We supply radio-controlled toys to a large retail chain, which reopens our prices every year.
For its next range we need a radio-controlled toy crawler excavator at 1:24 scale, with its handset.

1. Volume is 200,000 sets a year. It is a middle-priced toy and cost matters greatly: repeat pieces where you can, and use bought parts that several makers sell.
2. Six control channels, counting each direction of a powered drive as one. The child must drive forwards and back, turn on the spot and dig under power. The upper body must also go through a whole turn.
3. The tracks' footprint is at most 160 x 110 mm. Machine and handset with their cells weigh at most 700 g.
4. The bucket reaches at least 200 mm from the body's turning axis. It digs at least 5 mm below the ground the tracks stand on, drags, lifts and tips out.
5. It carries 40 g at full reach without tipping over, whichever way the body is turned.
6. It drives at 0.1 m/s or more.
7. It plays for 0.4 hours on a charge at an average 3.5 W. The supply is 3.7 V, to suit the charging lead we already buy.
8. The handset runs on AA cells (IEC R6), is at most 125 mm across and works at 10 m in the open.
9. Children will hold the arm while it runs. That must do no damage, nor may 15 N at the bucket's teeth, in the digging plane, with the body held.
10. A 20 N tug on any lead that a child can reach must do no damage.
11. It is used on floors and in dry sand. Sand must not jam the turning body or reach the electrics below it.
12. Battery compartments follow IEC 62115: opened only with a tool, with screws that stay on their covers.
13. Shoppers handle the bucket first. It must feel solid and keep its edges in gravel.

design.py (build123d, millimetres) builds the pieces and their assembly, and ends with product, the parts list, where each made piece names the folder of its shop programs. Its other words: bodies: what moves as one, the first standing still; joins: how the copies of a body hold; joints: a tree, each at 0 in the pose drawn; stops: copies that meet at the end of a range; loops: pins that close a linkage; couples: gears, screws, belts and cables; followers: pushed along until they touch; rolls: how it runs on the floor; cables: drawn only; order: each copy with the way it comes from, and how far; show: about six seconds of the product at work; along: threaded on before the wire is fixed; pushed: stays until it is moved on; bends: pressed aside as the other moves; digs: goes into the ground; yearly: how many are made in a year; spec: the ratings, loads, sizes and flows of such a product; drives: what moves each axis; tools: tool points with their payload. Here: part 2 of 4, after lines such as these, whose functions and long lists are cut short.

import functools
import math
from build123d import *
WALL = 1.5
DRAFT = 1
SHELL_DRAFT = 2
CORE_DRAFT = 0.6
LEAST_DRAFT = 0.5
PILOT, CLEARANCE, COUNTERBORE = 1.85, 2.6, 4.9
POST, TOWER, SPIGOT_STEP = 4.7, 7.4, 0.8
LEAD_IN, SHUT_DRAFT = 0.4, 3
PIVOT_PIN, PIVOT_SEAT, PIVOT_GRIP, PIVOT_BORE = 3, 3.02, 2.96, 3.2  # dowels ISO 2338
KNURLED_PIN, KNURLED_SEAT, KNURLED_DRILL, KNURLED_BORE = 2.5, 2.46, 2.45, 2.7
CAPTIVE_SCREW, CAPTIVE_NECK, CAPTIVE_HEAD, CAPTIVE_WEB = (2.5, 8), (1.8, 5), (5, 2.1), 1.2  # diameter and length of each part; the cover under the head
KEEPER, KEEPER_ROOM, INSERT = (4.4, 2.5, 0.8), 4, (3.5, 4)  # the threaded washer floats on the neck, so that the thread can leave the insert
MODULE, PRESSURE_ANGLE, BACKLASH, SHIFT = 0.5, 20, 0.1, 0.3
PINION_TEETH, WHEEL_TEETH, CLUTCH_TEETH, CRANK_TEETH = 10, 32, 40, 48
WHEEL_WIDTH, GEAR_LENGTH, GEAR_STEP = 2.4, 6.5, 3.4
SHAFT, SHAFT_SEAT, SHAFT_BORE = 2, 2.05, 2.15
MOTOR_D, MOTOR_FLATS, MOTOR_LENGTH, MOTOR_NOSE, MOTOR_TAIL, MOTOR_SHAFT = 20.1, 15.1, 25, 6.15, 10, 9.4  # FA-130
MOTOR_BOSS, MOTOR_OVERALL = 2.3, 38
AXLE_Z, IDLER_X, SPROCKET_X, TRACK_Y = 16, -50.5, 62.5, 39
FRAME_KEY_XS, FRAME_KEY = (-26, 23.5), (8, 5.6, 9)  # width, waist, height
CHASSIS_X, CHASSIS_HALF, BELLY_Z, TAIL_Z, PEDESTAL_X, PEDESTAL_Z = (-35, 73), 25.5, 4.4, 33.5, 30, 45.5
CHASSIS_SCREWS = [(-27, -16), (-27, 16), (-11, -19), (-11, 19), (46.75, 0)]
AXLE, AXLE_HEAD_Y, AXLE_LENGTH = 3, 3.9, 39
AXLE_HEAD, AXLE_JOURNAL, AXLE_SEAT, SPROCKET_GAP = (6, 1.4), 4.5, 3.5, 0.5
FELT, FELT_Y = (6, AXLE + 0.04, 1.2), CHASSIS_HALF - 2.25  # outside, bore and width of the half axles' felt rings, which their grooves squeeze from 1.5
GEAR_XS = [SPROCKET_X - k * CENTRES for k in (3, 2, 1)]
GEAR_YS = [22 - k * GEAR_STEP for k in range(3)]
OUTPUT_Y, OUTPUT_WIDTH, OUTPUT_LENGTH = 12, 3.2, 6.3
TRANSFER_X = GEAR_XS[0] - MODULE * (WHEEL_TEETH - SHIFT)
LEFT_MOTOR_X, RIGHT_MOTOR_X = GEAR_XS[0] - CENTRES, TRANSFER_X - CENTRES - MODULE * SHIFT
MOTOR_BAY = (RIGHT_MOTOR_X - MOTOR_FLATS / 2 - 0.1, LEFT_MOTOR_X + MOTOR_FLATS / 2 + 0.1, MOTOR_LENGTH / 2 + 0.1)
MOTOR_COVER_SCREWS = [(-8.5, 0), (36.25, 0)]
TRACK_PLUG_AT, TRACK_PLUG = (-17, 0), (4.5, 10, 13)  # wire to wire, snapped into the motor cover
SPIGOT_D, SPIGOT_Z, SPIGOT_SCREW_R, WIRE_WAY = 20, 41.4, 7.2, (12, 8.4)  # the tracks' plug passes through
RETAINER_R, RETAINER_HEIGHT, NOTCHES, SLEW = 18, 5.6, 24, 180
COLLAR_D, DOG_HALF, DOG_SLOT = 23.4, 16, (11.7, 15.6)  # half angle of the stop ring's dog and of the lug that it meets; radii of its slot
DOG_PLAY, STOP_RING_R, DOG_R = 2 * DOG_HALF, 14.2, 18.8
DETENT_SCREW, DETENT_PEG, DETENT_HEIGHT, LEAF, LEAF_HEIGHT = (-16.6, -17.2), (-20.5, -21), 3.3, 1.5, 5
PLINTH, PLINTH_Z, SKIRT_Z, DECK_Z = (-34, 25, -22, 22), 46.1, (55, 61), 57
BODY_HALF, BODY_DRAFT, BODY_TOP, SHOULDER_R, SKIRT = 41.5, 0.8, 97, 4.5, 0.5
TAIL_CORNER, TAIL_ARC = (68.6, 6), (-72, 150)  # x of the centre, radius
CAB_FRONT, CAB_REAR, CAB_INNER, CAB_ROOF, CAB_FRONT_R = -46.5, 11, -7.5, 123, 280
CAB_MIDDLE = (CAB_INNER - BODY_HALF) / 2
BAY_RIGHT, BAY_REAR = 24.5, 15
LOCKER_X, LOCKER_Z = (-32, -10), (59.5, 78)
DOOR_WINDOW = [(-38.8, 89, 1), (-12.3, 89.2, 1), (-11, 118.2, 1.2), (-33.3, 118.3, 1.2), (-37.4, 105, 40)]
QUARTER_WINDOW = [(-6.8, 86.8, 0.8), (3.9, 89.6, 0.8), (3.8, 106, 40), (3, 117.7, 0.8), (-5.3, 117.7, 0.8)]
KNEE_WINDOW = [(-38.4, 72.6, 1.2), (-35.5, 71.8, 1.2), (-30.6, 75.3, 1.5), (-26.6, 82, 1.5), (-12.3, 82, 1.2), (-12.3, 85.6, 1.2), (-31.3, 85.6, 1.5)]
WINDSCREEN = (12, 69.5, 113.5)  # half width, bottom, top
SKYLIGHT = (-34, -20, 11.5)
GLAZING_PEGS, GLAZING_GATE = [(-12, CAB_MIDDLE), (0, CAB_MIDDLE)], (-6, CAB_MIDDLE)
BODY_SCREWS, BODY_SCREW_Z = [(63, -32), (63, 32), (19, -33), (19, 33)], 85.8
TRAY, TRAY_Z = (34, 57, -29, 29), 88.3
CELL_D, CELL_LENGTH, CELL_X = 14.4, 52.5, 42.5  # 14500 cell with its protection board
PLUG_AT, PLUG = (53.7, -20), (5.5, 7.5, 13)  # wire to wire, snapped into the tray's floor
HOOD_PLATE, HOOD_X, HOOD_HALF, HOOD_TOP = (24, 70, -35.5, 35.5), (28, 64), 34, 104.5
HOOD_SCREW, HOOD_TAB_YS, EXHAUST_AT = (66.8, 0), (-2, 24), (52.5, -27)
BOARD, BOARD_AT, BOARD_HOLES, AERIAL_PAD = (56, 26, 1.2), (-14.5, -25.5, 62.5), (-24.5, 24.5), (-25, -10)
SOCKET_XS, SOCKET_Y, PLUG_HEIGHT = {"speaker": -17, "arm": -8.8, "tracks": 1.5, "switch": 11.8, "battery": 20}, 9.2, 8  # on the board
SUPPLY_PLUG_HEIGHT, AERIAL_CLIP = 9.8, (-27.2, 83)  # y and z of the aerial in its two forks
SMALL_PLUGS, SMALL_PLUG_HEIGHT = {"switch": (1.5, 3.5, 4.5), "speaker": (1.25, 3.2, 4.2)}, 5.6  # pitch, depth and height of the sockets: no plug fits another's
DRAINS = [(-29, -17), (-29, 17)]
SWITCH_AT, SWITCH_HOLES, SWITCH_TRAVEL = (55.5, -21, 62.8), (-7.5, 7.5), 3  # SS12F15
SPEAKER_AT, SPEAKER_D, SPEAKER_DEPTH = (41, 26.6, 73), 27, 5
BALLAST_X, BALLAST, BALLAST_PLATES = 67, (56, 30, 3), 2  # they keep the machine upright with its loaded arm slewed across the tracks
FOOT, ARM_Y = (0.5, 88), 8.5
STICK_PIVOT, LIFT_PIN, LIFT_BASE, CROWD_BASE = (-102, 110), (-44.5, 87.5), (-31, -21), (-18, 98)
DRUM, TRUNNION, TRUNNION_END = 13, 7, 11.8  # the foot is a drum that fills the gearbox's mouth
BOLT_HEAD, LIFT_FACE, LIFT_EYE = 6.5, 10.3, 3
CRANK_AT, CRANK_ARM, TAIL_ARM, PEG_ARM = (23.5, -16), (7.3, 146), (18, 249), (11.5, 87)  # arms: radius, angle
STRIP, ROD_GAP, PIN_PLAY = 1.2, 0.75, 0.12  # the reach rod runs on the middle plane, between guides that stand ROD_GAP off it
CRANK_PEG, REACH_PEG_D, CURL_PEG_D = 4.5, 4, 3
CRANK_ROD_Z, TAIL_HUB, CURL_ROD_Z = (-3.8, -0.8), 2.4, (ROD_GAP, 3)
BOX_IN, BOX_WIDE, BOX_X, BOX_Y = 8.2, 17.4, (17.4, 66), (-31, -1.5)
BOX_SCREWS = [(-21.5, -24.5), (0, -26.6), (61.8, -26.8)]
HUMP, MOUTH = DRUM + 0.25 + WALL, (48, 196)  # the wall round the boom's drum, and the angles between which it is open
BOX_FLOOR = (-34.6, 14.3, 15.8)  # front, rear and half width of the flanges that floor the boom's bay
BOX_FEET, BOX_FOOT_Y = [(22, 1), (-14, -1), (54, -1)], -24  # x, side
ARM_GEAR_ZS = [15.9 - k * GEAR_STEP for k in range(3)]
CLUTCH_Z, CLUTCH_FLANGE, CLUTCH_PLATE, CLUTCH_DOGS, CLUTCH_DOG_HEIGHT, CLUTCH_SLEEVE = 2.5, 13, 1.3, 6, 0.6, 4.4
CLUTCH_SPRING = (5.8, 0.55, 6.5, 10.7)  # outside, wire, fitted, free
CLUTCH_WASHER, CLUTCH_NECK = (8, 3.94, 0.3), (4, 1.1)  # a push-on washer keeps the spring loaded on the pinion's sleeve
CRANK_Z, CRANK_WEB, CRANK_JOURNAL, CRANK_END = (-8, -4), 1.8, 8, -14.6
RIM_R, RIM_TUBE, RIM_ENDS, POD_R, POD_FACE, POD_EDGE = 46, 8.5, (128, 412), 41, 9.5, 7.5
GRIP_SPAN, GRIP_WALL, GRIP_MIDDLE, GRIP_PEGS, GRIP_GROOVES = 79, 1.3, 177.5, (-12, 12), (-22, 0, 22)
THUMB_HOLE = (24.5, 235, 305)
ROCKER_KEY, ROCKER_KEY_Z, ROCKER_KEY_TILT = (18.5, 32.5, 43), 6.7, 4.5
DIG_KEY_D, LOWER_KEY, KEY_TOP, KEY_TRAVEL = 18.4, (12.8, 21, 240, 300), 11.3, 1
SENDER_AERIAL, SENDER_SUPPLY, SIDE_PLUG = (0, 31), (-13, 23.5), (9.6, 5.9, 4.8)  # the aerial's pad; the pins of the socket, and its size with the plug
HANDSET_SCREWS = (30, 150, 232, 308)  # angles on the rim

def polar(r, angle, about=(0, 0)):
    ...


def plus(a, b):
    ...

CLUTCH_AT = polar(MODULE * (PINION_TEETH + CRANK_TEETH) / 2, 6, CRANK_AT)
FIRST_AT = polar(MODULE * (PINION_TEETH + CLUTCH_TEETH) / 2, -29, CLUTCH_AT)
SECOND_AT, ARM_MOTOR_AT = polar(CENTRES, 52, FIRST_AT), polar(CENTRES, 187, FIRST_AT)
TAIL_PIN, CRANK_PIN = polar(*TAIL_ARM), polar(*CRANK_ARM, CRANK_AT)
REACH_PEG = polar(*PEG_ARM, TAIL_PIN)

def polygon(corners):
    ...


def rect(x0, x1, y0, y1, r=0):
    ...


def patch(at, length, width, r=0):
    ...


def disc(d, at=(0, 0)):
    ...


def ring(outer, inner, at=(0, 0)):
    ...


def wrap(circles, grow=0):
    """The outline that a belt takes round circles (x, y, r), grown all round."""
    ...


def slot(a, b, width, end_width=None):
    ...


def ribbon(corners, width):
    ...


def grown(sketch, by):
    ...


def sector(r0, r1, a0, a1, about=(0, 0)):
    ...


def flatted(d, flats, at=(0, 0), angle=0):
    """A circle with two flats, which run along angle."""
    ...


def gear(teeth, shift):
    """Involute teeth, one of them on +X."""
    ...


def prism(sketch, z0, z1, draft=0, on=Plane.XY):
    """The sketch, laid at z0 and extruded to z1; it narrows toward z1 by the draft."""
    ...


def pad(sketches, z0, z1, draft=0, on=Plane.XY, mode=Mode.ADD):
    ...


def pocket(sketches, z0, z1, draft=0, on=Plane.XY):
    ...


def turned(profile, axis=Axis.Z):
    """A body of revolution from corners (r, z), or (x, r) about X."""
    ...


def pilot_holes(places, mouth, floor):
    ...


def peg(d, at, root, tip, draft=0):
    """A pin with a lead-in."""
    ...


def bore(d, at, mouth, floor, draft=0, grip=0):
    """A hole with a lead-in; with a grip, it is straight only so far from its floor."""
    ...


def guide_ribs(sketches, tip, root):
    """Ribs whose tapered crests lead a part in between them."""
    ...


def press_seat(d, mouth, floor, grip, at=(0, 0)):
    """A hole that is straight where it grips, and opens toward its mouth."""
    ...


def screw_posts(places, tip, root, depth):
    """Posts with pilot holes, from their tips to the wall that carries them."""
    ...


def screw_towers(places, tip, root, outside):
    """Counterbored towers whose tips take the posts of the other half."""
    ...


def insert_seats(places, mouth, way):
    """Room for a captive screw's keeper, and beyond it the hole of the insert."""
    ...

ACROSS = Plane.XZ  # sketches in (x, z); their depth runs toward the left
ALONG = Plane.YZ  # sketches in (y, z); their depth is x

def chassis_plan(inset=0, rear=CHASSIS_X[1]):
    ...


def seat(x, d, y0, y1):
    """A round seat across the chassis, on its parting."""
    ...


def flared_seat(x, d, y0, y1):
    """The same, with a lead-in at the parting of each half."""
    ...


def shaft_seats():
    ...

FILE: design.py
def felt_grooves():
    """Round grooves for the half axles' felt rings; their sides open toward the parting."""
    (d, _, width), depth = FELT, 4
    wide = width / 2 + 0.05
    narrow = wide - depth * math.tan(math.radians(LEAST_DRAFT))
    section = [(wide, 0), (narrow, depth), (-narrow, depth), (-wide, 0), (-narrow, -depth), (narrow, -depth)]
    grooves = []
    for way in (1, -1):
        wedge = prism(polygon([plus((way * FELT_Y, AXLE_Z), at) for at in section]), SPROCKET_X - 5, SPROCKET_X + 5, on=ALONG)
        grooves.append((seat(SPROCKET_X, d + 0.1, way * (FELT_Y - 2), way * (FELT_Y + 2)) & wedge).solid())
    return grooves


def chassis_seats():
    """What the two halves leave free between them: axles, felt rings, gear shafts and the side frames' keys."""
    inside, (_, waist, height) = CHASSIS_HALF - WALL + 0.1, FRAME_KEY
    keys = [prism(patch((x, AXLE_Z), waist + 0.15, height + 0.3), way * (inside - 1.1), way * (CHASSIS_HALF + 1), on=ACROSS) for x in FRAME_KEY_XS for way in (1, -1)]
    axles = flared_seat(SPROCKET_X, AXLE + 0.15, -CHASSIS_HALF - 1, CHASSIS_HALF + 1) + flared_seat(SPROCKET_X, AXLE_JOURNAL + 0.15, -OUTPUT_Y, OUTPUT_Y)
    return keys + axles + felt_grooves() + shaft_seats()


def wall_cradles():
    """Blocks on the side walls that carry the shafts' ends and the half axles."""
    places = [*((x, 2.2, GEAR_YS[0] + 0.2) for x in GEAR_XS), (SPROCKET_X, FELT[0] / 2 + 1.1, FELT_Y - 2)]  # x, half length, inner face
    blocks = [rect(x - half, x + half, way * inner, way * (CHASSIS_HALF - 1)) for x, half, inner in places for way in (1, -1)]
    return blocks + [rect(TRANSFER_X - 2.2, TRANSFER_X + 2.2, GEAR_YS[0] + 0.2, CHASSIS_HALF - 1)]


def axle_ribs():
    return [rect(SPROCKET_X - 4.4, SPROCKET_X + 4.4, way * (AXLE_HEAD_Y + 0.1), way * (OUTPUT_Y - OUTPUT_LENGTH - 0.1)) for way in (1, -1)]


def motor_seats():
    half = MOTOR_BAY[2]
    ends = [(LEFT_MOTOR_X, MOTOR_NOSE, -1), (LEFT_MOTOR_X, MOTOR_TAIL, 1), (RIGHT_MOTOR_X, MOTOR_NOSE, 1), (RIGHT_MOTOR_X, MOTOR_TAIL, -1)]
    return [seat(x, d + 0.05, way * (half - 1), way * (half + MOTOR_BOSS + 0.1)) for x, d, way in ends]


def motor_box(grow=0):
    x0, x1, half = MOTOR_BAY
    return rect(x0 - grow, x1 + grow, -half - grow, half + grow)


@functools.cache
def chassis_bottom_form():
    with BuildPart() as form:
        pad(chassis_plan(), AXLE_Z, BELLY_Z, CORE_DRAFT)
        fillet(form.faces().sort_by(Axis.Z)[0].edges(), 2)
    return form.part.solid()


def make_chassis_bottom():
    floor = BELLY_Z + WALL
    with BuildPart() as tub:
        add(chassis_bottom_form())
        pocket(chassis_plan(WALL), AXLE_Z, floor, CORE_DRAFT)
        # Cradles for the two gear trains and the motors
        thrust = [rect(x - 2.1, x + 2.1, way * (y - GEAR_LENGTH - 0.15), way * (y - GEAR_LENGTH - 1.35)) for x, y in zip(GEAR_XS, GEAR_YS) for way in (1, -1)]
        thrust += [rect(x - 1.9, x + 4, way * (y + 0.15), way * (y + 1.35)) for x, y in zip(GEAR_XS[1:], GEAR_YS[1:]) for way in (1, -1)]
        transfer = rect(TRANSFER_X - 2.2, TRANSFER_X + 2.2, 14.7, 17.5)
        guide_ribs(axle_ribs() + thrust, AXLE_Z, floor - 0.2)
        props = [patch(plus(TRACK_PLUG_AT, (0, way * (TRACK_PLUG[1] / 2 + 2))), 4, 1.2) for way in (1, -1)]
        pad(wall_cradles() + props + [transfer, motor_box(1.3)], AXLE_Z, floor - 0.2, -LEAST_DRAFT)
        pocket(patch(((MOTOR_BAY[0] + MOTOR_BAY[1]) / 2, 0), MOTOR_BAY[1] - MOTOR_BAY[0] + 0.1, 2 * MOTOR_BAY[2] + 0.1), AXLE_Z, floor, LEAST_DRAFT)
        screw_posts(MOTOR_COVER_SCREWS, AXLE_Z, floor, 8.5)
        screw_towers(CHASSIS_SCREWS, AXLE_Z, floor, BELLY_Z)
        add(chassis_seats() + motor_seats(), mode=Mode.SUBTRACT)
        pocket(rect(-3, 28, -9, 9, 2), BELLY_Z, BELLY_Z + 0.3)  # panel for the label
    return tub.part


MOTOR_COVER_TOP = AXLE_Z + MOTOR_D / 2 + 0.1


def motor_cover_form():
    lug, tongue, (x, y) = AXLE_Z + 2.8, AXLE_HEAD_Y - 0.2, TRACK_PLUG_AT
    with BuildPart() as form:
        pad(motor_box(1.4), AXLE_Z, MOTOR_COVER_TOP + 1.4, LEAST_DRAFT)
        pad(rect(TRANSFER_X - 3.5, TRANSFER_X + 2.2, MOTOR_BAY[2] + 1, 17.5), AXLE_Z, lug)
        pad([slot(MOTOR_COVER_SCREWS[0], (MOTOR_BAY[0], 0), 7), rect(MOTOR_BAY[1], SPROCKET_X, -tongue, tongue), disc(10, CHASSIS_SCREWS[4])], AXLE_Z, lug)
        pad(patch((SPROCKET_X, 0), AXLE_HEAD[0] + 3, 2 * tongue), AXLE_Z, AXLE_Z + AXLE_HEAD[0] / 2 + WALL, LEAST_DRAFT)
        pad(rect(x - 5, MOTOR_COVER_SCREWS[0][0], y - TRACK_PLUG[1] / 2 - 3, y + TRACK_PLUG[1] / 2 + 3, 1.5), AXLE_Z, AXLE_Z + WALL)
        pad(rect(TRANSFER_X - 6, LEFT_MOTOR_X + 4, 16.3, 17.5), AXLE_Z, MOTOR_COVER_TOP + 1.4, LEAST_DRAFT)
    return form.part.solid()


def make_motor_cover():
    """Clamps the two track motors and carries their socket. Its tongue holds shafts and axles down until the chassis is closed; a guard parts leads from gears."""
    half, heads = MOTOR_BAY[2], AXLE_HEAD_Y + 1
    with BuildPart() as cover:
        add(motor_cover_form())
        pocket(motor_box(0.1), AXLE_Z, MOTOR_COVER_TOP, LEAST_DRAFT)
        add(motor_seats() + shaft_seats() + flared_seat(SPROCKET_X, AXLE_HEAD[0] + 0.3, -heads, heads), mode=Mode.SUBTRACT)
        pocket([rect(x - 3.6, x + 3.6, way * (half - 2.7), way * (half + 1.6)) for x, way in ((LEFT_MOTOR_X, 1), (RIGHT_MOTOR_X, -1))], AXLE_Z, MOTOR_COVER_TOP + 2, LEAST_DRAFT)
        pocket([disc(CLEARANCE, at) for at in MOTOR_COVER_SCREWS] + [disc(POST + 1, CHASSIS_SCREWS[4])], AXLE_Z, AXLE_Z + 3)
        pocket([patch(TRACK_PLUG_AT, TRACK_PLUG[0] + 0.1, TRACK_PLUG[1] + 0.1), patch(plus(TRACK_PLUG_AT, (-4, 0)), 4, 2.4)], AXLE_Z, AXLE_Z + WALL)
    return cover.part


def chassis_top_form(inset=0):
    with BuildPart() as form:
        pad(chassis_plan(inset), AXLE_Z, TAIL_Z - inset, CORE_DRAFT)
        pad(chassis_plan(inset, PEDESTAL_X), AXLE_Z, PEDESTAL_Z - inset, CORE_DRAFT)
    return form.part.solid()


def make_chassis_top():
    roof, tail = PEDESTAL_Z - WALL, TAIL_Z - WALL
    with BuildPart() as top:
        add(chassis_top_form())
        add(chassis_top_form(WALL), mode=Mode.SUBTRACT)
        pocket([rect(8, PEDESTAL_X + 1, way * (CHASSIS_HALF - 0.85), way * (CHASSIS_HALF + 1)) for way in (1, -1)], PEDESTAL_Z, PEDESTAL_Z - 1.4)
        pad([patch((CHASSIS_X[1] - 2.2, 5 * k), 3.4, 1.6) for k in range(-4, 5)], TAIL_Z, TAIL_Z + 0.7)  # ribs along the tail's edge
        # Slew bearing: collar, thrust ring and stop lug
        pad(disc(COLLAR_D), SPIGOT_Z + 0.2, roof)
        pad(ring(41, 38), PEDESTAL_Z, PLINTH_Z - 0.05)
        pad(sector(STOP_RING_R + 0.3, DOG_R, 180 - DOG_HALF, 180 + DOG_HALF), SPIGOT_Z + 0.3, roof)
        pocket(disc(SPIGOT_D + 0.25), PEDESTAL_Z, SPIGOT_Z, LEAST_DRAFT)
        cradles = wall_cradles()
        pad(cradles[:-1], AXLE_Z, tail + 0.2, -LEAST_DRAFT)
        guide_ribs(axle_ribs(), AXLE_Z, tail + 0.2)
        pad(cradles[-1], AXLE_Z, roof + 0.2, -LEAST_DRAFT)
        screw_posts(CHASSIS_SCREWS[:4], AXLE_Z - SPIGOT_STEP, roof, 9)
        screw_posts(CHASSIS_SCREWS[4:], AXLE_Z - SPIGOT_STEP, tail, 9)
        pocket([disc(3, at) for at in CHASSIS_SCREWS[:4]], PEDESTAL_Z, AXLE_Z + 10, CORE_DRAFT)
        pocket(disc(2.8, CHASSIS_SCREWS[4]), TAIL_Z, AXLE_Z + 10, CORE_DRAFT)
        detent = SPIGOT_Z - RETAINER_HEIGHT + DETENT_HEIGHT
        screw_posts([DETENT_SCREW], detent, roof, 5.3)
        pad(disc(3.6, DETENT_PEG), detent, roof + 0.2, -CORE_DRAFT)
        peg(2, DETENT_PEG, detent, detent - DETENT_HEIGHT)
        # A lip that laps inside the lower half's front wall
        pad([rect(CHASSIS_X[0] + WALL + 0.1, CHASSIS_X[0] + WALL + 1.1, -10, 10)], AXLE_Z - 1.5, AXLE_Z + 1.4)
        pad(rect(CHASSIS_X[0] + 1, CHASSIS_X[0] + WALL + 1.1, -10, 10), AXLE_Z, roof + 0.2, -LEAST_DRAFT)
        add(chassis_seats(), mode=Mode.SUBTRACT)
    return top.part


SPIGOT_SCREWS = [polar(SPIGOT_SCREW_R, angle) for angle in (90, 270)]


def make_slew_retainer():
    """Holds the deck down, clicks past the detent and turns the stop ring."""
    with BuildPart() as retainer:
        pad(disc(2 * RETAINER_R), SPIGOT_Z, SPIGOT_Z - RETAINER_HEIGHT, LEAST_DRAFT)
        pocket([disc(3.2, polar(RETAINER_R + 1, 360 * k / NOTCHES)) for k in range(NOTCHES)], SPIGOT_Z, SPIGOT_Z - RETAINER_HEIGHT, -LEAST_DRAFT)
        pocket(disc(2 * RETAINER_R - 4.4), SPIGOT_Z - RETAINER_HEIGHT, SPIGOT_Z - 2, DRAFT)
        pad([sector(6.5, SPIGOT_D / 2 - WALL - 0.15, middle - 70, middle + 70) for middle in (0, 180)], SPIGOT_Z, SPIGOT_Z + 1.5)  # keys between the spigot's posts
        pocket([patch((0, 0), *WIRE_WAY, 3), sector(*DOG_SLOT, -DOG_HALF - DOG_PLAY, DOG_HALF + DOG_PLAY), *(disc(CLEARANCE, at) for at in SPIGOT_SCREWS)], SPIGOT_Z, SPIGOT_Z - 2)
    return retainer.part


def make_stop_ring():
    """Its dog has play in the retainer's slot, so that the body makes a whole turn before the stop saves the leads."""
    inner, outer = DOG_SLOT
    with BuildPart() as stop:
        pad([ring(2 * STOP_RING_R, COLLAR_D + 0.3), sector(outer - 2, DOG_R, -DOG_HALF, DOG_HALF)], 0, 2.3)
        pad(sector(inner + 0.3, outer - 0.2, -DOG_HALF, DOG_HALF), 0, -1.9)
    return stop.part


def make_slew_detent():
    """A leaf whose nose presses into the retainer's notches."""
    x = -RETAINER_R - 2
    with BuildPart() as detent:
        pad(wrap([(*DETENT_SCREW, 2.6), (x, DETENT_SCREW[1], 1.9), (*DETENT_PEG, 2.3)]), 0, DETENT_HEIGHT, LEAST_DRAFT)
        pad([slot((x, DETENT_SCREW[1]), (x, 0), LEAF), slot((x, 0), (-RETAINER_R - 0.05, 0), 2)], 0, LEAF_HEIGHT, LEAST_DRAFT)
        pocket([disc(CLEARANCE, DETENT_SCREW), disc(2.1, DETENT_PEG)], 0, DETENT_HEIGHT)
    return detent.part


# Arm gearbox

def gearbox_outline():
    (_, rear), (bottom, top) = BOX_X, BOX_Y
    return [(*LIFT_BASE, 4.5), (-27, bottom + 2, 2), (rear - 2.5, bottom + 2.5, 2.5), (rear - 2.5, top - 2.5, 2.5), (-9.5, top - 3.5, 3.5), (-18, -12.5, -4)]


def gearbox_form(left, inset=0):
    with BuildPart() as form:
        pad([wrap(gearbox_outline(), -inset), disc(2 * (HUMP - inset))], 0, BOX_IN + WALL - inset, CORE_DRAFT)
        if left:
            pad(rect(BOX_X[0] + inset, BOX_X[1] - inset, BOX_Y[0] + inset, BOX_Y[1] - inset, 2.5 - inset), 0, BOX_WIDE + 1.6 - inset * 1.6 / WALL, CORE_DRAFT)
    return form.part.solid()


MOTOR_FACE = BOX_WIDE + 1.6
ARM_SHAFT_Z, CLUTCH_SHAFT_Z = (-6, 18), (-12, 18)


def gearbox_half(left):
    outside, shafts = BOX_IN + WALL, (FIRST_AT, SECOND_AT, CLUTCH_AT)
    with BuildPart() as half:
        add(gearbox_form(left))
        pad(rect(*BOX_FLOOR[:2], BOX_Y[0], BOX_Y[0] + WALL), 0, BOX_FLOOR[2], LEAST_DRAFT)
        add(gearbox_form(left, WALL), mode=Mode.SUBTRACT)
        pocket(sector(DRUM - 1, HUMP + 1, *MOUTH), 0, BOX_IN, SHUT_DRAFT)
        pad(disc(TRUNNION + 3.2), outside, TRUNNION_END + WALL, DRAFT)
        bore(TRUNNION + PIN_PLAY, (0, 0), BOX_IN, TRUNNION_END + 0.3, LEAST_DRAFT)
        pad(disc(6.4, LIFT_BASE), 4.2, BOX_IN + 0.2, -CORE_DRAFT)
        pad(disc(7, LIFT_BASE), outside, LIFT_FACE)
        press_seat(KNURLED_SEAT, LIFT_FACE, 4.2, 4, LIFT_BASE)
        for x, side in BOX_FEET:
            if (side > 0) == left:
                root = MOTOR_FACE if left else outside
                channel = [(-4.2, 0), (4.2, 0), (4.2, 5), (3, 5), (3, 1.8), (-3, 1.8), (-3, 5), (-4.2, 5)]
                pad(polygon([plus((x, BOX_FOOT_Y), at) for at in channel]), root - 0.3, root + 6, LEAST_DRAFT)
                pocket(slot((x, root + 3.2), (x, root + 8), CLEARANCE), -BOX_FOOT_Y + 1, -BOX_FOOT_Y - 3, on=ACROSS)
                if x < BOX_FLOOR[1]:
                    pocket(slot((x, root + 3.2), (x, root + 8), POST + 0.6, POST + 0.8), -BOX_Y[0] + 1, -BOX_Y[0] - WALL - 0.1, on=ACROSS)
        corner = rect(BOX_SCREWS[2][0] - 1.9, BOX_X[1] - 1, BOX_Y[0] + 1, BOX_SCREWS[2][1] + 1.9, 1)
        pad(corner, 0, (BOX_WIDE if left else BOX_IN) + 0.2, -LEAST_DRAFT)
        if left:
            pad(rect(BOX_SCREWS[1][0] - 2.1, BOX_SCREWS[1][0] + 2.1, BOX_Y[0] + 1, BOX_SCREWS[1][1]), 0, BOX_IN + 0.2, -LEAST_DRAFT)
            screw_posts(BOX_SCREWS[:2], -SPIGOT_STEP, BOX_IN, 7.4)
            screw_posts(BOX_SCREWS[2:], -SPIGOT_STEP, BOX_WIDE, 7.4)
            pocket(disc(2.8, BOX_SCREWS[2]), MOTOR_FACE, 8.2, CORE_DRAFT)
            # Socket of the motor
            pad(flatted(MOTOR_D + 3, MOTOR_FLATS + 2.7, ARM_MOTOR_AT), BOX_WIDE, MOTOR_FACE + 9, CORE_DRAFT)
            pocket(flatted(MOTOR_D + 0.05, MOTOR_FLATS + 0.05, ARM_MOTOR_AT), MOTOR_FACE, MOTOR_FACE + 9, -CORE_DRAFT)
            bore(MOTOR_NOSE + 0.1, ARM_MOTOR_AT, MOTOR_FACE, BOX_WIDE)
            # Seats of the shafts
            for at, end, d in zip(shafts, (ARM_GEAR_ZS[0] + 0.15, ARM_GEAR_ZS[1] + 0.15, CLUTCH_END + 0.15), (4.6, 3.9, 5.6)):
                pad(disc(d, at), end, BOX_WIDE + 0.2, -LEAST_DRAFT)
                bore(SHAFT_SEAT, at, end, ARM_SHAFT_Z[1] + 0.05)
        else:
            screw_towers(BOX_SCREWS, 0, BOX_IN, outside)
            # Seats of the shafts, which stand in this half while it is filled, and the crank's bearing
            for at, z in zip(shafts, ARM_GEAR_ZS[:0:-1]):
                pad(disc(4.3, at), GEAR_LENGTH + 0.15 - z, BOX_IN + 0.2, -LEAST_DRAFT)
                bore(SHAFT_SEAT, at, GEAR_LENGTH + 0.15 - z, 0.1 - ARM_SHAFT_Z[0], grip=3)
            pad(disc(5, CLUTCH_AT), outside, WALL - CLUTCH_SHAFT_Z[0], DRAFT)
            bore(SHAFT_SEAT, CLUTCH_AT, BOX_IN, 0.1 - CLUTCH_SHAFT_Z[0], grip=3)
            pad(disc(CRANK_JOURNAL + 3.2, CRANK_AT), outside, WALL + 0.4 - CRANK_END, DRAFT)
            bore(CRANK_JOURNAL + PIN_PLAY, CRANK_AT, BOX_IN, 0.6 - CRANK_END, LEAST_DRAFT)
    return half.part


def make_gearbox_left():
    return gearbox_half(True)


def make_gearbox_right():
    return mirror(gearbox_half(False), Plane.XY)


def clutch_dogs(height):
    """Ridges with flanks at 45 degrees, which ride over their grooves under overload."""
    ridge = prism(polygon([(-height - 0.4, 0), (height + 0.4, 0), (0.4, height), (-0.4, height)]), 3.4, CLUTCH_FLANGE / 2 - 0.4, on=ALONG)
    return [Pos(0, 0, CLUTCH_Z) * Rot(0, 0, 360 * k / CLUTCH_DOGS) * ridge for k in range(CLUTCH_DOGS)]


CLUTCH_PINION_Z, CLUTCH_WHEEL_Z = (CRANK_Z[0] - 0.05, CRANK_Z[1] + 0.4), ARM_GEAR_ZS[2] - GEAR_STEP
CLUTCH_WASHER_Z = CLUTCH_WHEEL_Z + CLUTCH_SPRING[2]
CLUTCH_END = CLUTCH_WASHER_Z + CLUTCH_NECK[1]


def make_clutch_pinion():
    with BuildPart() as pinion:
        pad(gear(PINION_TEETH, SHIFT), *CLUTCH_PINION_Z)
        pad(disc(6.3), CLUTCH_Z - CLUTCH_PLATE, CLUTCH_PINION_Z[1], LEAST_DRAFT)
        pad(disc(CLUTCH_FLANGE), CLUTCH_Z - CLUTCH_PLATE, CLUTCH_Z)
        add(clutch_dogs(CLUTCH_DOG_HEIGHT))
        pad(disc(CLUTCH_SLEEVE), CLUTCH_Z, CLUTCH_WASHER_Z, LEAST_DRAFT)
        peg(CLUTCH_NECK[0], (0, 0), CLUTCH_WASHER_Z, CLUTCH_END)
        bore(SHAFT + 0.1, (0, 0), *CLUTCH_PINION_Z)
        pocket(disc(SHAFT + 0.1), CLUTCH_PINION_Z[1], CLUTCH_END, -LEAST_DRAFT)
    return pinion.part


def make_clutch_wheel():
    with BuildPart() as wheel:
        pad(gear(CLUTCH_TEETH, -SHIFT), CLUTCH_WHEEL_Z - WHEEL_WIDTH, CLUTCH_WHEEL_Z)
        pad(disc(CLUTCH_FLANGE), CLUTCH_Z, CLUTCH_WHEEL_Z - WHEEL_WIDTH)
        add(clutch_dogs(CLUTCH_DOG_HEIGHT + 0.04), mode=Mode.SUBTRACT)
        pocket(ring(16.4, 7), CLUTCH_WHEEL_Z, CLUTCH_WHEEL_Z - 0.9)
        pocket(disc(CLUTCH_SLEEVE + 0.15), CLUTCH_Z, CLUTCH_WHEEL_Z, LEAST_DRAFT)
    return wheel.part


def make_clutch_spring():
    """Presses the dogs together with 6.6 N; drawn as the tube that its coils fill."""
    outside, wire, fitted, _ = CLUTCH_SPRING
    with BuildPart() as spring:
        pad(ring(outside, outside - 2 * wire), 0, fitted)
    return spring.part


def make_crank_wheel():
    """It turns on its own journal, so that the crank rod can sweep across its face."""
    low, high = CRANK_Z
    with BuildPart() as wheel:
        pad(gear(CRANK_TEETH, -SHIFT), low, high)
        pocket(sector(5, 9.6, 35, 325), high, low + CRANK_WEB)
        peg(CRANK_JOURNAL, (0, 0), low, CRANK_END, LEAST_DRAFT)
        pocket(disc(CRANK_JOURNAL - 3.6), high, CRANK_END, LEAST_DRAFT)
        bore(CRANK_PEG + PIN_PLAY, (CRANK_ARM[0], 0), high, low, DRAFT)
    return wheel.part


def make_crank_rod():
    """A triangle: one peg runs in the crank wheel, the hub on the boom's tail pin, and the other peg in the reach rod."""
    (low, high), corners = CRANK_ROD_Z, [(*TAIL_PIN, 3.6), (*CRANK_PIN, 3.4), (*REACH_PEG, 3.6)]
    with BuildPart() as rod:
        pad(wrap(corners), high, low, SHELL_DRAFT)
        pad(disc(6.4, TAIL_PIN), high, TAIL_HUB, SHELL_DRAFT)
        peg(REACH_PEG_D, REACH_PEG, high, TAIL_HUB, DRAFT)
        peg(CRANK_PEG, CRANK_PIN, low, CRANK_Z[0] + 0.3, DRAFT)
        pocket(wrap([(*plus(TAIL_PIN, (5.5, 3.5)), 1), (*plus(CRANK_PIN, (-8, 0)), 1), (*plus(REACH_PEG, (5, -3.8)), 1)]), high, low, 4)
        for end in (low, TAIL_HUB):
            pocket(disc(PIVOT_PIN + 0.08, TAIL_PIN), high, end, -DRAFT)
    return rod.part


# Body

def tail_circles():
    x, r = TAIL_CORNER
    return [(x, r - BODY_HALF, r), (TAIL_ARC[0], 0, TAIL_ARC[1]), (x, BODY_HALF - r, r)]


def body_plan(front, inset=0):
    """The body's plan: its rounded tail, and then the corners of its front, from right to left."""
    return wrap([(x, y, r - inset) for x, y, r in tail_circles()] + [(x, y, 0) for x, y in front])


def house(inset):
    side = BODY_HALF - inset
    front = [(LOCKER_X[1] + inset, side), (LOCKER_X[1] + inset, BAY_RIGHT + inset), (BAY_REAR + inset, BAY_RIGHT + inset), (BAY_REAR + inset, CAB_INNER - inset), (0, CAB_INNER - inset), (0, -side)]
    solid = prism(body_plan(front, inset), SKIRT_Z[0], BODY_TOP - inset, BODY_DRAFT)
    shoulder = [e for e in solid.faces().sort_by(Axis.Z)[-1].edges() if abs(e.center().Y) > side - 2 or e.center().X > TAIL_CORNER[0]]
    return solid.fillet(SHOULDER_R - inset, shoulder)


def cab_front(inset):
    return disc(2 * (CAB_FRONT_R - inset), (CAB_FRONT + CAB_FRONT_R, SKIRT_Z[0]))


def cab(inset):
    low, roof = SKIRT_Z[0], CAB_ROOF - inset
    side_view = (cab_front(inset) & polygon([(-60, low), (CAB_REAR - inset, low), (CAB_REAR - 0.6 - inset, 96, 80), (7 - inset, roof), (-60, roof)])).face()
    side_view = side_view.fillet_2d(7 - inset, [side_view.vertices().group_by(Axis.Y)[-1].sort_by(Axis.X)[0]])
    solid = (prism(side_view, 0, 50, on=ACROSS) & prism(rect(-70, 30, inset - BODY_HALF, CAB_INNER - inset), low, CAB_ROOF + 1, BODY_DRAFT)).solid()
    pillars = [e for e in solid.edges() if abs(e.center().Y - CAB_MIDDLE) > 10 and e.center().Z > low + 1 and e.center().X < 0]
    return solid.fillet(2.6 - inset, pillars) if inset < 2 else solid


def locker(inset):
    (x0, x1), (low, top) = LOCKER_X, LOCKER_Z
    side_view = polygon([(x0 + inset, SKIRT_Z[0]), (x1 + 4, SKIRT_Z[0]), (x1 + 4, top - inset), (x0 + 2.6 + inset, top - inset, 2.2 - inset), (x0 + 0.2 + inset, 69.5)])
    return prism(side_view, -50, 0, on=ACROSS) & prism(rect(-70, 30, BAY_RIGHT + inset, BODY_HALF - inset), SKIRT_Z[0], top + 1, BODY_DRAFT)


@functools.cache
def body_form(inset=0):
    with BuildPart() as form:
        add([house(inset), cab(inset), locker(inset)])
    return form.part.solid()


def deck_plan(gap):
    side, inner, front = BODY_HALF - WALL - gap, CAB_INNER - WALL - gap, CAB_FRONT + WALL + gap + 0.4
    return body_plan([(-20, side), (-20, BAY_RIGHT - gap), (PLINTH[0] - 0.5 + gap, BAY_RIGHT - gap), (PLINTH[0] - 0.5 + gap, inner), (front, inner), (front, -side)], WALL + gap)


def wall_plane(y, way):
    """A side wall of the body, sketched in (x, z); depth counts toward the left. way is 1 on the left."""
    lean = math.radians(BODY_DRAFT)
    return Plane((0, y - way * SKIRT_Z[0] * math.tan(lean), 0), (1, 0, 0), (0, -math.cos(lean), way * math.sin(lean)))


def gearbox_gap():
    return rect(BAY_REAR - 1, BAY_REAR + 3, ARM_Y - BOX_IN - WALL - 0.55, ARM_Y + BOX_IN + WALL + 0.55)


BAY_FLOOR = rect(PLINTH[0] - 0.5, BAY_REAR + 4, CAB_INNER - 3, BAY_RIGHT + 3)
UNDER_LOCKER = rect(LOCKER_X[0] - 1, -20, BAY_RIGHT - 1, BODY_HALF + 1)
LOCKER_FLOOR = rect(LOCKER_X[0] + WALL + 0.4, -20.5, BAY_RIGHT + WALL + 0.3, BODY_HALF - WALL - 0.3)


def catch_windows():
    return [prism(rect(HOOD_PLATE[0] - 3.3, HOOD_PLATE[0] - 0.2, y - 3.1, y + 3.1), BODY_TOP - WALL, BODY_TOP + 1.5) for y in HOOD_TAB_YS]

def make_body_shell():
    left, right, cab_right = wall_plane(-BODY_HALF, 1), wall_plane(BODY_HALF, -1), wall_plane(CAB_INNER, -1)
    skirt, roof, ceiling = BODY_HALF + SKIRT, CAB_ROOF, BODY_TOP - WALL
    with BuildPart() as shell:
        add(body_form())
        band = body_plan([(LOCKER_X[0] + 12, skirt), (LOCKER_X[0] + 12, skirt - 1.5), (60, skirt - 1.5), (60, 1.5 - skirt), (CAB_FRONT + 1, 1.5 - skirt), (CAB_FRONT + 1, -skirt)], -SKIRT)
        pad(band, *SKIRT_Z, BODY_DRAFT)
        pad(rect(SKYLIGHT[0] - 2.2, SKYLIGHT[1] + 1.6, CAB_MIDDLE - 13, CAB_MIDDLE + 13, 1.5), roof - 1.9, roof + 0.5)
        pad(polygon([(-38.2, 66.2), (-31, 64.5), (-31, 69.4), (-38.2, 69.4)]), -BAY_RIGHT - 0.4, 0.4 - BODY_HALF, on=ACROSS)
        add(body_form(WALL), mode=Mode.SUBTRACT)
        pocket(BAY_FLOOR, SKIRT_Z[0], DECK_Z + 0.05)
        pocket(UNDER_LOCKER, SKIRT_Z[0], LOCKER_Z[0])
        pocket(patch((sum(TAIL_ARC) - WALL, 0), 1.3, 7), SKIRT_Z[0], DECK_Z + 0.5, DRAFT)  # room for the stub of the deck's gate
        pocket(gearbox_gap(), SKIRT_Z[0], FOOT[1] + BOX_Y[1] + 0.3, CORE_DRAFT)

        # Left side: windows in their recesses, door, hinges, filler cap, seams and handle
        windows = [polygon(corners) for corners in (DOOR_WINDOW, QUARTER_WINDOW, KNEE_WINDOW)]
        pocket([grown(window, 1) for window in windows], 1, -0.45, on=left)
        pocket(windows, 1, -2, on=left)
        seams = [ribbon([(-9.8, 61.6), (-8.6, 120.2)], 0.7), ribbon([(-10, 61.9), (-42.4, 61.9, 0.6), (-41.6, 92, 80), (-35.6, 120.3, 1.5), (5.2, 120.3)], 0.6),
                 ribbon([(-41.4, 63.2), (-25, 76.3, 50), (2, 82.8, 30), (9.8, 86)], 0.6), slot((-39.7, 69), (-39.2, 87), 0.6), slot((-24.5, 76.4), (-24.5, 79.2), 0.6)]
        pocket(seams, 1, -0.4, on=left)
        pad([patch(at, 2.8, 5.2, 0.4) for at in ((-10.2, 73), (-9.6, 107.5))] + [disc(4.2, (4.7, 79.5)), disc(2, (5.7, 117.6))], -0.6, 0.8, on=left)
        pad([patch((4.7, 79.5), 3.4, 0.9), patch((4.7, 79.5), 0.9, 3.4)], 0.8, 1.2, on=left)
        for wall, way in ((left, 1), (right, -1)):
            pocket(rect(44.6, 50.6, 73.2, 78, 0.6), way, -0.55 * way, on=wall)
            pad(rect(47.6, 48.8, 73.2, 78), -0.6 * way, -0.1 * way, on=wall)
        panel_gaps = [prism(rect(x - 0.4, x + 0.4, way * (BODY_HALF - 5), way * (BODY_HALF + 1)), SKIRT_Z[1], BODY_TOP + 1) for x in (42.6, 67.6) for way in (1, -1)]
        add([gap - house(0.4) for gap in panel_gaps], mode=Mode.SUBTRACT)

        # Front: windscreen, grille slot and bumper
        half, low, high = WINDSCREEN
        screen = rect(CAB_MIDDLE - half, CAB_MIDDLE + half, low, high, 2.4)
        add(prism(grown(screen, 1.5), -50, -35, on=ALONG) - prism(cab_front(0.5), 0, 50, on=ACROSS), mode=Mode.SUBTRACT)
        pocket(screen, -50, -37, on=ALONG)
        pocket(slot((CAB_MIDDLE - 9, 58.8), (CAB_MIDDLE + 9, 58.8), 1.5), -50, CAB_FRONT + 2, on=ALONG)
        pad(rect(CAB_FRONT - 1.4, CAB_FRONT + 0.5, CAB_MIDDLE - 12.5, CAB_MIDDLE + 12.5), SKIRT_Z[0], DECK_Z + 0.3)
        pocket(rect(-36.4, -35.4, BAY_RIGHT + 1.6, BODY_HALF - 1.6), 69.5, 68.9)

        # Roof: skylight, ribs, pads and lip
        pocket(rect(*SKYLIGHT[:2], CAB_MIDDLE - SKYLIGHT[2], CAB_MIDDLE + SKYLIGHT[2], 1), roof + 1, roof - 2.6)
        pad([patch((x, CAB_MIDDLE), 1.1, 26) for x in (-16.2, -13.4)] + [patch((-4, CAB_MIDDLE + k * 9.5), 9, 5.4, 0.8) for k in (-1, 0, 1)], roof, roof + 0.6)
        pad(rect(3, 6.2, CAB_MIDDLE - 13.5, CAB_MIDDLE + 13.5, 0.8), roof, roof + 1.4)

        # Right and rear windows
        pocket(polygon([(-36, 99.5, 1), (3.5, 99.5, 1), (2.6, 118, 1), (-32.5, 118, 1)]), -1, 2, on=cab_right)
        pocket(rect(CAB_MIDDLE - half, CAB_MIDDLE + half, 106, 118, 1.5), 5, 12, on=ALONG)

        # Tread studs on the locker and behind the cab
        pad([disc(1.3, (-27 + 3 * i + 1.5 * (k % 2), 27.4 + 2.8 * k)) for i in range(5) for k in range(5)], LOCKER_Z[1], LOCKER_Z[1] + 0.45)
        pad([disc(1.3, (13 + 3.2 * i + 1.6 * (k % 2), -35 + 3 * k)) for i in range(3) for k in range(9)], BODY_TOP, BODY_TOP + 0.45)

        # Battery tray, catches of the engine cover, posts and pegs
        x0, x1, y0, y1 = TRAY
        pad(rect(x0 - WALL, x1 + WALL, y0 - WALL, y1 + WALL, 2.5), ceiling + 0.2, TRAY_Z - WALL, DRAFT)
        pocket(rect(*TRAY, 1), BODY_TOP, TRAY_Z, DRAFT)
        pad([patch((CELL_X + way * (CELL_D / 2 + 1.1), y), 2, 1.2) for way in (1, -1) for y in (-12, 12)] + [patch((CELL_X, way * (CELL_LENGTH / 2 + 1.8)), 1.2, 3) for way in (1, -1)], BODY_TOP - 1, TRAY_Z - 0.2, -LEAST_DRAFT)
        pocket(patch(PLUG_AT, PLUG[0] + 0.1, PLUG[1] + 0.1), TRAY_Z + 0.1, TRAY_Z - 2)
        pad([rect(HOOD_PLATE[0] - 4.5, HOOD_PLATE[0] - 0.2, y - 4.4, y + 4.4) for y in HOOD_TAB_YS], BODY_TOP, BODY_TOP + 2.6)
        add(catch_windows(), mode=Mode.SUBTRACT)
        pad(disc(TOWER, HOOD_SCREW), BODY_TOP - KEEPER_ROOM - INSERT[1] - WALL, ceiling + 0.2, -CORE_DRAFT)
        insert_seats([HOOD_SCREW], BODY_TOP, -1)
        screw_posts(BODY_SCREWS, BODY_SCREW_Z - SPIGOT_STEP, ceiling, 8.5)
        pad([disc(2.6, at) for at in GLAZING_PEGS], roof - WALL, roof - WALL - 2.9)
        pocket(disc(4, GLAZING_GATE), roof - WALL, roof - WALL + 0.6, DRAFT)  # room for the stub of the glazing's gate
        add([prism(patch((BALLAST_X + 5, y), 12, 1.1), DECK_Z + BALLAST[1] + 0.15, BODY_TOP, -LEAST_DRAFT) & house(WALL / 2) for y in (-12, 12)])
    return shell.part


GLAZING_Z = 67


def make_cab_glazing():
    """One smoked cup behind all of the cab's windows."""
    roof = CAB_ROOF - WALL - 0.1
    with BuildPart() as glazing:
        add(cab(WALL + 0.1))
        add(cab(WALL + 1.3), mode=Mode.SUBTRACT)
        pocket(rect(-60, 20, -50, 0), SKIRT_Z[0], GLAZING_Z)
        pocket(polygon([(-9, -50), (20, -50), (20, 0), (-36, 0), (-36, -30), (-9, -30)]), GLAZING_Z, 84, 3)
        pocket(rect(-30, 20, -36, 0), 84, BODY_TOP, 3)
        pad([disc(5, at) for at in GLAZING_PEGS], roof - 1, roof - 2.8)
        pocket([disc(2.7, at) for at in GLAZING_PEGS], roof, roof - 2.8)
    return glazing.part


def hood_form(inset):
    (x0, x1), top = HOOD_X, HOOD_TOP - inset
    side_view = polygon([(x0 + inset, BODY_TOP), (x1 + 0.5 - 1.3 * inset, BODY_TOP), (x1 - 5.5 - 0.5 * inset, top, 2.4 - inset), (x0 + 2.4 + 0.7 * inset, top, 2.4 - inset)])
    end_view = polygon([(inset - HOOD_HALF, BODY_TOP), (HOOD_HALF - inset, BODY_TOP), (HOOD_HALF - 1.6 - inset, top + 0.5), (inset + 1.6 - HOOD_HALF, top + 0.5)])
    return (prism(side_view, -40, 40, on=ACROSS) & prism(end_view, 20, 70, on=ALONG)).solid()


def make_engine_cover():
    plate = BODY_TOP + CAPTIVE_WEB
    x0, x1, y0, y1 = HOOD_PLATE
    with BuildPart() as cover:
        pad([polygon([(x0, y0, 1), (x1 - 3, y0, 2), (x1, 0, 60), (x1 - 3, y1, 2), (x0, y1, 1)]), *(rect(x0 - 2.5, x0 + 1, y - 2.9, y + 2.9) for y in HOOD_TAB_YS)], BODY_TOP, plate)
        add(hood_form(0))
        pad(rect(35, 57, -17.5, 17.5, 1), HOOD_TOP - 0.2, HOOD_TOP + 0.7, 20)
        pad(rect(44, 56, 21, 29, 1), HOOD_TOP - 0.2, HOOD_TOP + 0.7, 20)
        louvre = polygon([(HOOD_HALF - 1, plate - 0.1), (HOOD_HALF + 0.5, plate - 0.1), (HOOD_HALF - 1.2, HOOD_TOP - 0.5), (HOOD_HALF - 2, HOOD_TOP - 0.5)])
        for k in range(7):
            pad([louvre, louvre.mirror(Plane.YZ)], 33.4 + 3.7 * k, 35.2 + 3.7 * k, on=ALONG)
        studs = [(x0 + 1.9 + 4.9 * k, way * (y1 - 0.7)) for k in range(9) for way in (1, -1)] + [(x0 + 1.9, 4.9 * k) for k in range(-6, 7)]
        pad([disc(1.2, at) for at in studs], plate, plate + 0.5)
        add(hood_form(1.4), mode=Mode.SUBTRACT)
        pad(disc(6.4, EXHAUST_AT), HOOD_TOP - 1, HOOD_TOP - 2.9)
        bore(4.05, EXHAUST_AT, HOOD_TOP, HOOD_TOP - 3)
        pocket(disc(CAPTIVE_SCREW[0] + 0.2, HOOD_SCREW), plate, BODY_TOP)
    return cover.part


EXHAUST_RISE, EXHAUST_BEND, EXHAUST_TURN, EXHAUST_D = 3.4, 5, 72, 5.8
EXHAUST_MOUTH = Plane(Plane.XZ.from_local_coords(polar(EXHAUST_BEND, 180 - EXHAUST_TURN, (EXHAUST_BEND, EXHAUST_RISE))), (0, 1, 0), Plane.XZ.from_local_coords(polar(1, 90 - EXHAUST_TURN)))


def make_exhaust():
    with BuildPart() as pipe:
        pad(disc(EXHAUST_D), 0, EXHAUST_RISE)
        add(Solid.revolve(Pos(0, 0, EXHAUST_RISE) * Rot(0, 0, 90) * disc(EXHAUST_D), EXHAUST_TURN, Axis((EXHAUST_BEND, 0, EXHAUST_RISE), (0, 1, 0))))
        pad(disc(EXHAUST_D), 0, 3.4, on=EXHAUST_MOUTH)
        pad(disc(7.4), 0, 2.4)
        pad(disc(4), 0, -2.9)
        pocket(disc(3.9), 3.4, 0.4, 20, on=EXHAUST_MOUTH)
        pocket(disc(2), -2.9, EXHAUST_RISE + 1.2, LEAST_DRAFT)
    return pipe.part


def gearbox_feet():
    """Where the gearbox is screwed to the deck."""
    return [(FOOT[0] + x, ARM_Y - side * (3.2 + (MOTOR_FACE if side > 0 else BOX_IN + WALL))) for x, side in BOX_FEET]


BOARD_SCREWS = [(BOARD_AT[0] + x, BOARD_AT[1]) for x in BOARD_HOLES]
SWITCH_SCREWS = [(SWITCH_AT[0], SWITCH_AT[1] + y) for y in SWITCH_HOLES]


def make_deck():
    x0, x1, y0, y1 = PLINTH
    under, well = DECK_Z - WALL, PLINTH_Z + WALL
    with BuildPart() as deck:
        pad(deck_plan(0.15), under, DECK_Z)
        pad(rect(*PLINTH, 5), under, PLINTH_Z, SHELL_DRAFT)
        pad(rect(-21.2, -19.8, BAY_RIGHT + WALL + 0.3, BODY_HALF - WALL - 0.3), under, LOCKER_Z[0] + WALL, LEAST_DRAFT)
        pad(LOCKER_FLOOR, LOCKER_Z[0], LOCKER_Z[0] + WALL)
        pocket(rect(x0 + WALL, x1 - WALL, y0 + WALL, y1 - WALL, 3.5), DECK_Z, well, SHELL_DRAFT)
        # The hollow slew spigot
        pad(disc(SPIGOT_D), PLINTH_Z, SPIGOT_Z, LEAST_DRAFT)
        pad(disc(SPIGOT_D), well, well + 2.5, LEAST_DRAFT)  # a collar keeps sand and water from it; they leave by two drains
        pocket(disc(SPIGOT_D - 2 * WALL), well + 2.5, SPIGOT_Z, LEAST_DRAFT)
        pocket([disc(3.5, at) for at in DRAINS], well, PLINTH_Z)
        pad([disc(POST, at) for at in SPIGOT_SCREWS], SPIGOT_Z, well + 1.6, LEAST_DRAFT)
        pilot_holes(SPIGOT_SCREWS, SPIGOT_Z, well + 0.6)
        # Posts for the shell, gearbox, board and switch
        pad([slot((x, y), end, 1.3) for x, y in BODY_SCREWS for end in ((x, math.copysign(y1 - 0.5, y)), (x + math.copysign(7, 40 - x), y))], DECK_Z + 5, DECK_Z - 0.2, -LEAST_DRAFT)
        screw_towers(BODY_SCREWS, BODY_SCREW_Z, DECK_Z, under)
        clip_y, clip_z = AERIAL_CLIP
        forks = [(x, y) for x, y in BODY_SCREWS if y < 0]
        pad([rect(x - 0.6, x + 0.6, y + TOWER / 2 - 0.6, clip_y + 2) for x, y in forks], clip_z + 1.8, DECK_Z - 0.2, -LEAST_DRAFT)
        pocket([patch((x, clip_y), 2, 0.95) for x, _ in forks], clip_z + 1.8, clip_z - 0.6)
        rear_left, front, rear_right = gearbox_feet()
        screw_posts([rear_left, front], FOOT[1] + BOX_FOOT_Y, well, 7.5)
        pocket([disc(2.8, at) for at in (rear_left, front)], PLINTH_Z, under - 0.5, CORE_DRAFT)
        screw_posts([rear_right], FOOT[1] + BOX_FOOT_Y, DECK_Z, 7.2)
        screw_posts(BOARD_SCREWS, BOARD_AT[2], DECK_Z, 5.9)
        screw_posts(SWITCH_SCREWS, SWITCH_AT[2], DECK_Z, 6.3)
        pad([disc(2.4, (BOARD_AT[0] + x, BOARD_AT[1] + y)) for x, y in ((-10, -11.5), (10, -11.5))], BOARD_AT[2], DECK_Z - 0.2, -DRAFT)
        pad([disc(2.4, (BOARD_AT[0] + x, BOARD_AT[1] + 12)) for x in (-13, 6, 16)], BOARD_AT[2], well - 0.2, -DRAFT)
        pocket(patch(SWITCH_AT, 3.4, 3.2 + SWITCH_TRAVEL), DECK_Z, under)
        # Pockets for the speaker and the ballast, and a rib behind the arm's motor
        x, y, z = SPEAKER_AT
        pad([patch((x + way * (SPEAKER_D / 2 - 0.6), y + SPEAKER_DEPTH / 2), 4.6, SPEAKER_DEPTH + 3.2) for way in (1, -1)], z + 3, DECK_Z - 0.2, -LEAST_DRAFT)
        pocket(patch((x, y + SPEAKER_DEPTH / 2), SPEAKER_D + 0.1, SPEAKER_DEPTH + 0.1), DECK_Z, z + 3, -LEAST_DRAFT)
        pad(patch((x, y + SPEAKER_DEPTH / 2), 1.2, SPEAKER_DEPTH), DECK_Z, z - SPEAKER_D / 2)
        pocket([slot((x + 3 * k, 34), (x + 3 * k, 37.5), 1.4) for k in range(-3, 4)], DECK_Z, under)
        width, thick = BALLAST[0], BALLAST_PLATES * BALLAST[2]
        ribs = [(-WALL, 0, 19, 23.5), (thick, thick + WALL, 7, 13), (-WALL, thick - 1, width / 2, width / 2 + WALL)]  # before, behind and beside the plates
        pad([rect(BALLAST_X + start, BALLAST_X + end, way * inner, way * outer) for start, end, inner, outer in ribs for way in (1, -1)], DECK_Z + 14, DECK_Z - 0.2, -LEAST_DRAFT)
        pocket(patch((BALLAST_X + thick / 2, 0), thick + 0.2, width + 0.2), DECK_Z, DECK_Z + 14, -LEAST_DRAFT)
        (x, z), tail = plus(FOOT, ARM_MOTOR_AT), ARM_Y - MOTOR_FACE - MOTOR_LENGTH - MOTOR_BOSS - 0.2
        guide_ribs(rect(x - 4.5, x + 4.5, tail - WALL, tail), z + 2, DECK_Z - 0.2)
        pocket(rect(x - 1.8, x + 1.8, tail - 2, tail + 1), z + 2, z - 1.8, DRAFT)  # the motor's shaft turns here
    return deck.part


def make_ballast():
    """One of the steel plates in the tail."""
    width, height, thick = BALLAST
    with BuildPart() as plate:
        pad(patch((0, 0), width, height, 2), 0, thick)
    return plate.part


def make_receiver_board():
    with BuildPart() as board:
        pad(patch((0, 0), *BOARD[:2]), 0, BOARD[2])
        pocket([disc(CLEARANCE, (x, 0)) for x in BOARD_HOLES], 0, BOARD[2])
    return board.part


# Bought parts

def make_tapping_screw(length, washer=0):
    with BuildPart() as screw:
        add(turned([(0, -length), (0.25, -length), (1.15, 1.84 - length), (1.15, 0), (2.2, 0), (2.2, 1.1), (1.45, 1.91), (0, 1.91)]))
        if washer:
            pad(disc(washer), 0, 0.6)
        pocket([patch((0, 0), 2.4, 0.6), patch((0, 0), 0.6, 2.4)], 1.91, 0.9)
    return screw.part


def make_captive_screw():
    (d, length), (neck, waist), (head, height) = CAPTIVE_SCREW, CAPTIVE_NECK, CAPTIVE_HEAD
    with BuildPart() as screw:
        add(turned([(0, -length), (d / 2 - 0.3, -length), (d / 2, 0.3 - length), (d / 2, -waist), (neck / 2, -waist), (neck / 2, 0), (head / 2, 0), (head / 2, 1), (1.45, height), (0, height)]))
        pocket([patch((0, 0), 2.6, 0.6), patch((0, 0), 0.6, 2.6)], height, 0.9)
    return screw.part


def make_insert():
    with BuildPart() as insert:
        pad(ring(INSERT[0], CAPTIVE_SCREW[0]), 0, -INSERT[1])
    return insert.part


def make_dowel(d, length):
    with BuildPart() as dowel:
        pad(disc(d), 0, length)
        chamfer(dowel.edges().filter_by(GeomType.CIRCLE), d / 10)
    return dowel.part


def make_sleeve(outside, bore, length):
    with BuildPart() as sleeve:
        pad(ring(outside, bore), 0, length)
    return sleeve.part


def make_battery():
    with BuildPart() as cell:
        pad(disc(CELL_D), -CELL_LENGTH / 2, CELL_LENGTH / 2)
        fillet(cell.edges().filter_by(GeomType.CIRCLE), 0.8)
    return cell.part


def make_panel_plug(size):
    """A socket with two barbs, and its keyed plug, drawn as one."""
    thick, wide, long = size
    with BuildPart() as plug:
        pad(patch((0, 0), thick, wide), -4, long - 4)
        pad(patch((0, 0), thick + 0.8, wide + 1.6), 0, 1)
        pad([polygon([(way * wide / 2, -WALL - 0.05), (way * (wide / 2 + 0.45), -WALL - 0.05), (way * wide / 2, -3.6)]) for way in (1, -1)], -1, 1, on=ALONG)
    return plug.part


def make_board_plug(poles):
    """JST PH, 2 mm pitch: the soldered socket and its keyed plug are drawn as one."""
    with BuildPart() as plug:
        pad(patch((0, 0), 2 * poles + 1.9, 4.5), 0, 6)
        pad(patch((0, 0), 2 * poles + 1.7, 3.4), 6, PLUG_HEIGHT)
        pad(patch((0, -1.9), 1.2, 0.6), 6, PLUG_HEIGHT)
    return plug.part


def make_supply_plug():
    """JST XH, 2.5 mm pitch, drawn likewise."""
    with BuildPart() as plug:
        pad(patch((0, 0), 7.4, 5.75), 0, 7)
        pad(patch((0, 0), 7.3, 4.1), 7, SUPPLY_PLUG_HEIGHT)
    return plug.part


def make_small_plug(name):
    """JST ZH for the switch and Molex PicoBlade for the speaker, two poles each, drawn likewise."""
    pitch, deep, high = SMALL_PLUGS[name]
    with BuildPart() as plug:
        pad(patch((0, 0), pitch + 3, deep), 0, high)
        pad(patch((0, 0), pitch + 2.8, deep - 0.8), high, SMALL_PLUG_HEIGHT)
    return plug.part


def make_handset_plug():
    """JST PH with side entry, drawn likewise; it hangs under the board, and its leads leave toward -X."""
    long, wide, high = SIDE_PLUG
    with BuildPart() as plug:
        pad(rect(-6.25, 1.35, -wide / 2, wide / 2), 0, -high)
        pad(rect(1.35 - long, -6.25, 0.1 - wide / 2, wide / 2 - 0.1), -0.7, 0.7 - high)
    return plug.part


def make_speaker():
    with BuildPart() as speaker:
        add(turned([(0, 0), (8, 0), (8, 1), (SPEAKER_D / 2 - 1, 1), (SPEAKER_D / 2 - 1, 0), (SPEAKER_D / 2, 0), (SPEAKER_D / 2, SPEAKER_DEPTH), (SPEAKER_D / 2 - 1.5, SPEAKER_DEPTH), (5, 3), (0, 3.8)]))
    return speaker.part


def make_switch_case():
    with BuildPart() as case:
        pad(patch((0, 0), 5.8, 19.5, 1), 0, 0.5)
        pad(patch((0, 0), 5.8, 10.2), 0.5, 5.5)
        pad([patch((0, y), 0.8, 0.4) for y in (-3, 0, 3)], 5.5, 8.5)
        pocket([disc(2.4, (0, y)) for y in SWITCH_HOLES] + [patch((0, 0), 3.1, 3.1 + SWITCH_TRAVEL)], 0, 0.5)
        pocket(patch((0, 0), 4.5, 5 + SWITCH_TRAVEL), 0.5, 3.1)
    return case.part


def make_switch_slider():
    with BuildPart() as slider:
        pad(patch((0, 0), 4.4, 5), 0.55, 3.05)
        pad(patch((0, 0), 3, 3), 0.55, -9)
    return slider.part


# Handset

def rim_tube(r, start, end, ends=True):
    """The upper half of the handset's rim between two angles."""
    half_round = Face(Wire([Edge.make_three_point_arc((RIM_R - r, 0, 0), (RIM_R, 0, r), (RIM_R + r, 0, 0)), Edge.make_line((RIM_R + r, 0, 0), (RIM_R - r, 0, 0))]))
    parts = [Rot(0, 0, start) * Solid.revolve(half_round, end - start, Axis.Z)]
    if ends:
        parts += [Pos(*polar(RIM_R, angle)) * Rot(0, 0, angle + turn) * Solid.make_sphere(r, angle1=0, angle2=90, angle3=180) for angle, turn in ((start, 180), (end, 0))]
    return parts


def pod(inset):
    r, face = POD_R - inset, POD_FACE - inset
    return Rot(0, 0, 270) * turned([(0, 0), (r, 0), (r - 0.3, face, POD_EDGE - inset), (0, face)])


@functools.cache
def handset_form(inset=0):
    r, start, end = THUMB_HOLE
    hole = sector(r, 50, start, end)
    with BuildPart() as form:
        add(pod(inset))
        pocket(grown(hole, inset) if inset else hole, 0, POD_FACE + 1, -SHELL_DRAFT)
        add(rim_tube(RIM_TUBE - inset, *RIM_ENDS))
    return form.part.solid()


def rounded_sector(inner, outer, start, end, grow):
    """A sector with rounded corners, grown all round."""
    r = 1.9
    near, far = (math.degrees(math.asin(r / radius)) for radius in (inner + r, outer - r))
    corners = [polar(inner + r, start + near), polar(outer - r, start + far), polar(outer - r, end - far), polar(inner + r, end - near)]
    ways = [start + near + 180, start - 90, start - 90, start + far, end - far, end + 90, end + 90, end - near + 180]
    ends = [polar(r + grow, ways[k], corners[k // 2]) for k in range(8)]
    edges = [Edge.make_three_point_arc(ends[2 * k], polar(r + grow, ways[2 * k] + (ways[2 * k + 1] - ways[2 * k]) % 360 / 2, corners[k]), ends[2 * k + 1]) for k in range(4)]
    edges += [Edge.make_line(ends[1], ends[2]), Edge.make_three_point_arc(ends[3], polar(outer + grow, (start + end) / 2), ends[4]),
              Edge.make_line(ends[5], ends[6]), Edge.make_three_point_arc(ends[7], polar(inner - grow, (start + end) / 2), ends[0])]
    return Face(Wire(edges))


def rocker_key_outline(grow=0):
    inner, outer, half = ROCKER_KEY
    return rounded_sector(inner, outer, -half, half, grow)


def lower_key_outline(grow=0):
    return rounded_sector(*LOWER_KEY, grow)


def dig_key_outline(grow=0):
    return disc(DIG_KEY_D + 2 * grow)


def aerial_seat():
    return prism(disc(7.1), -POD_R - 2, 3 - POD_R, on=ACROSS)


GRIP_SPOTS = [polar(RIM_R, middle + angle) for middle in (GRIP_MIDDLE, 180 - GRIP_MIDDLE) for angle in GRIP_PEGS]
RIM_SCREWS = [polar(RIM_R, angle) for angle in HANDSET_SCREWS]
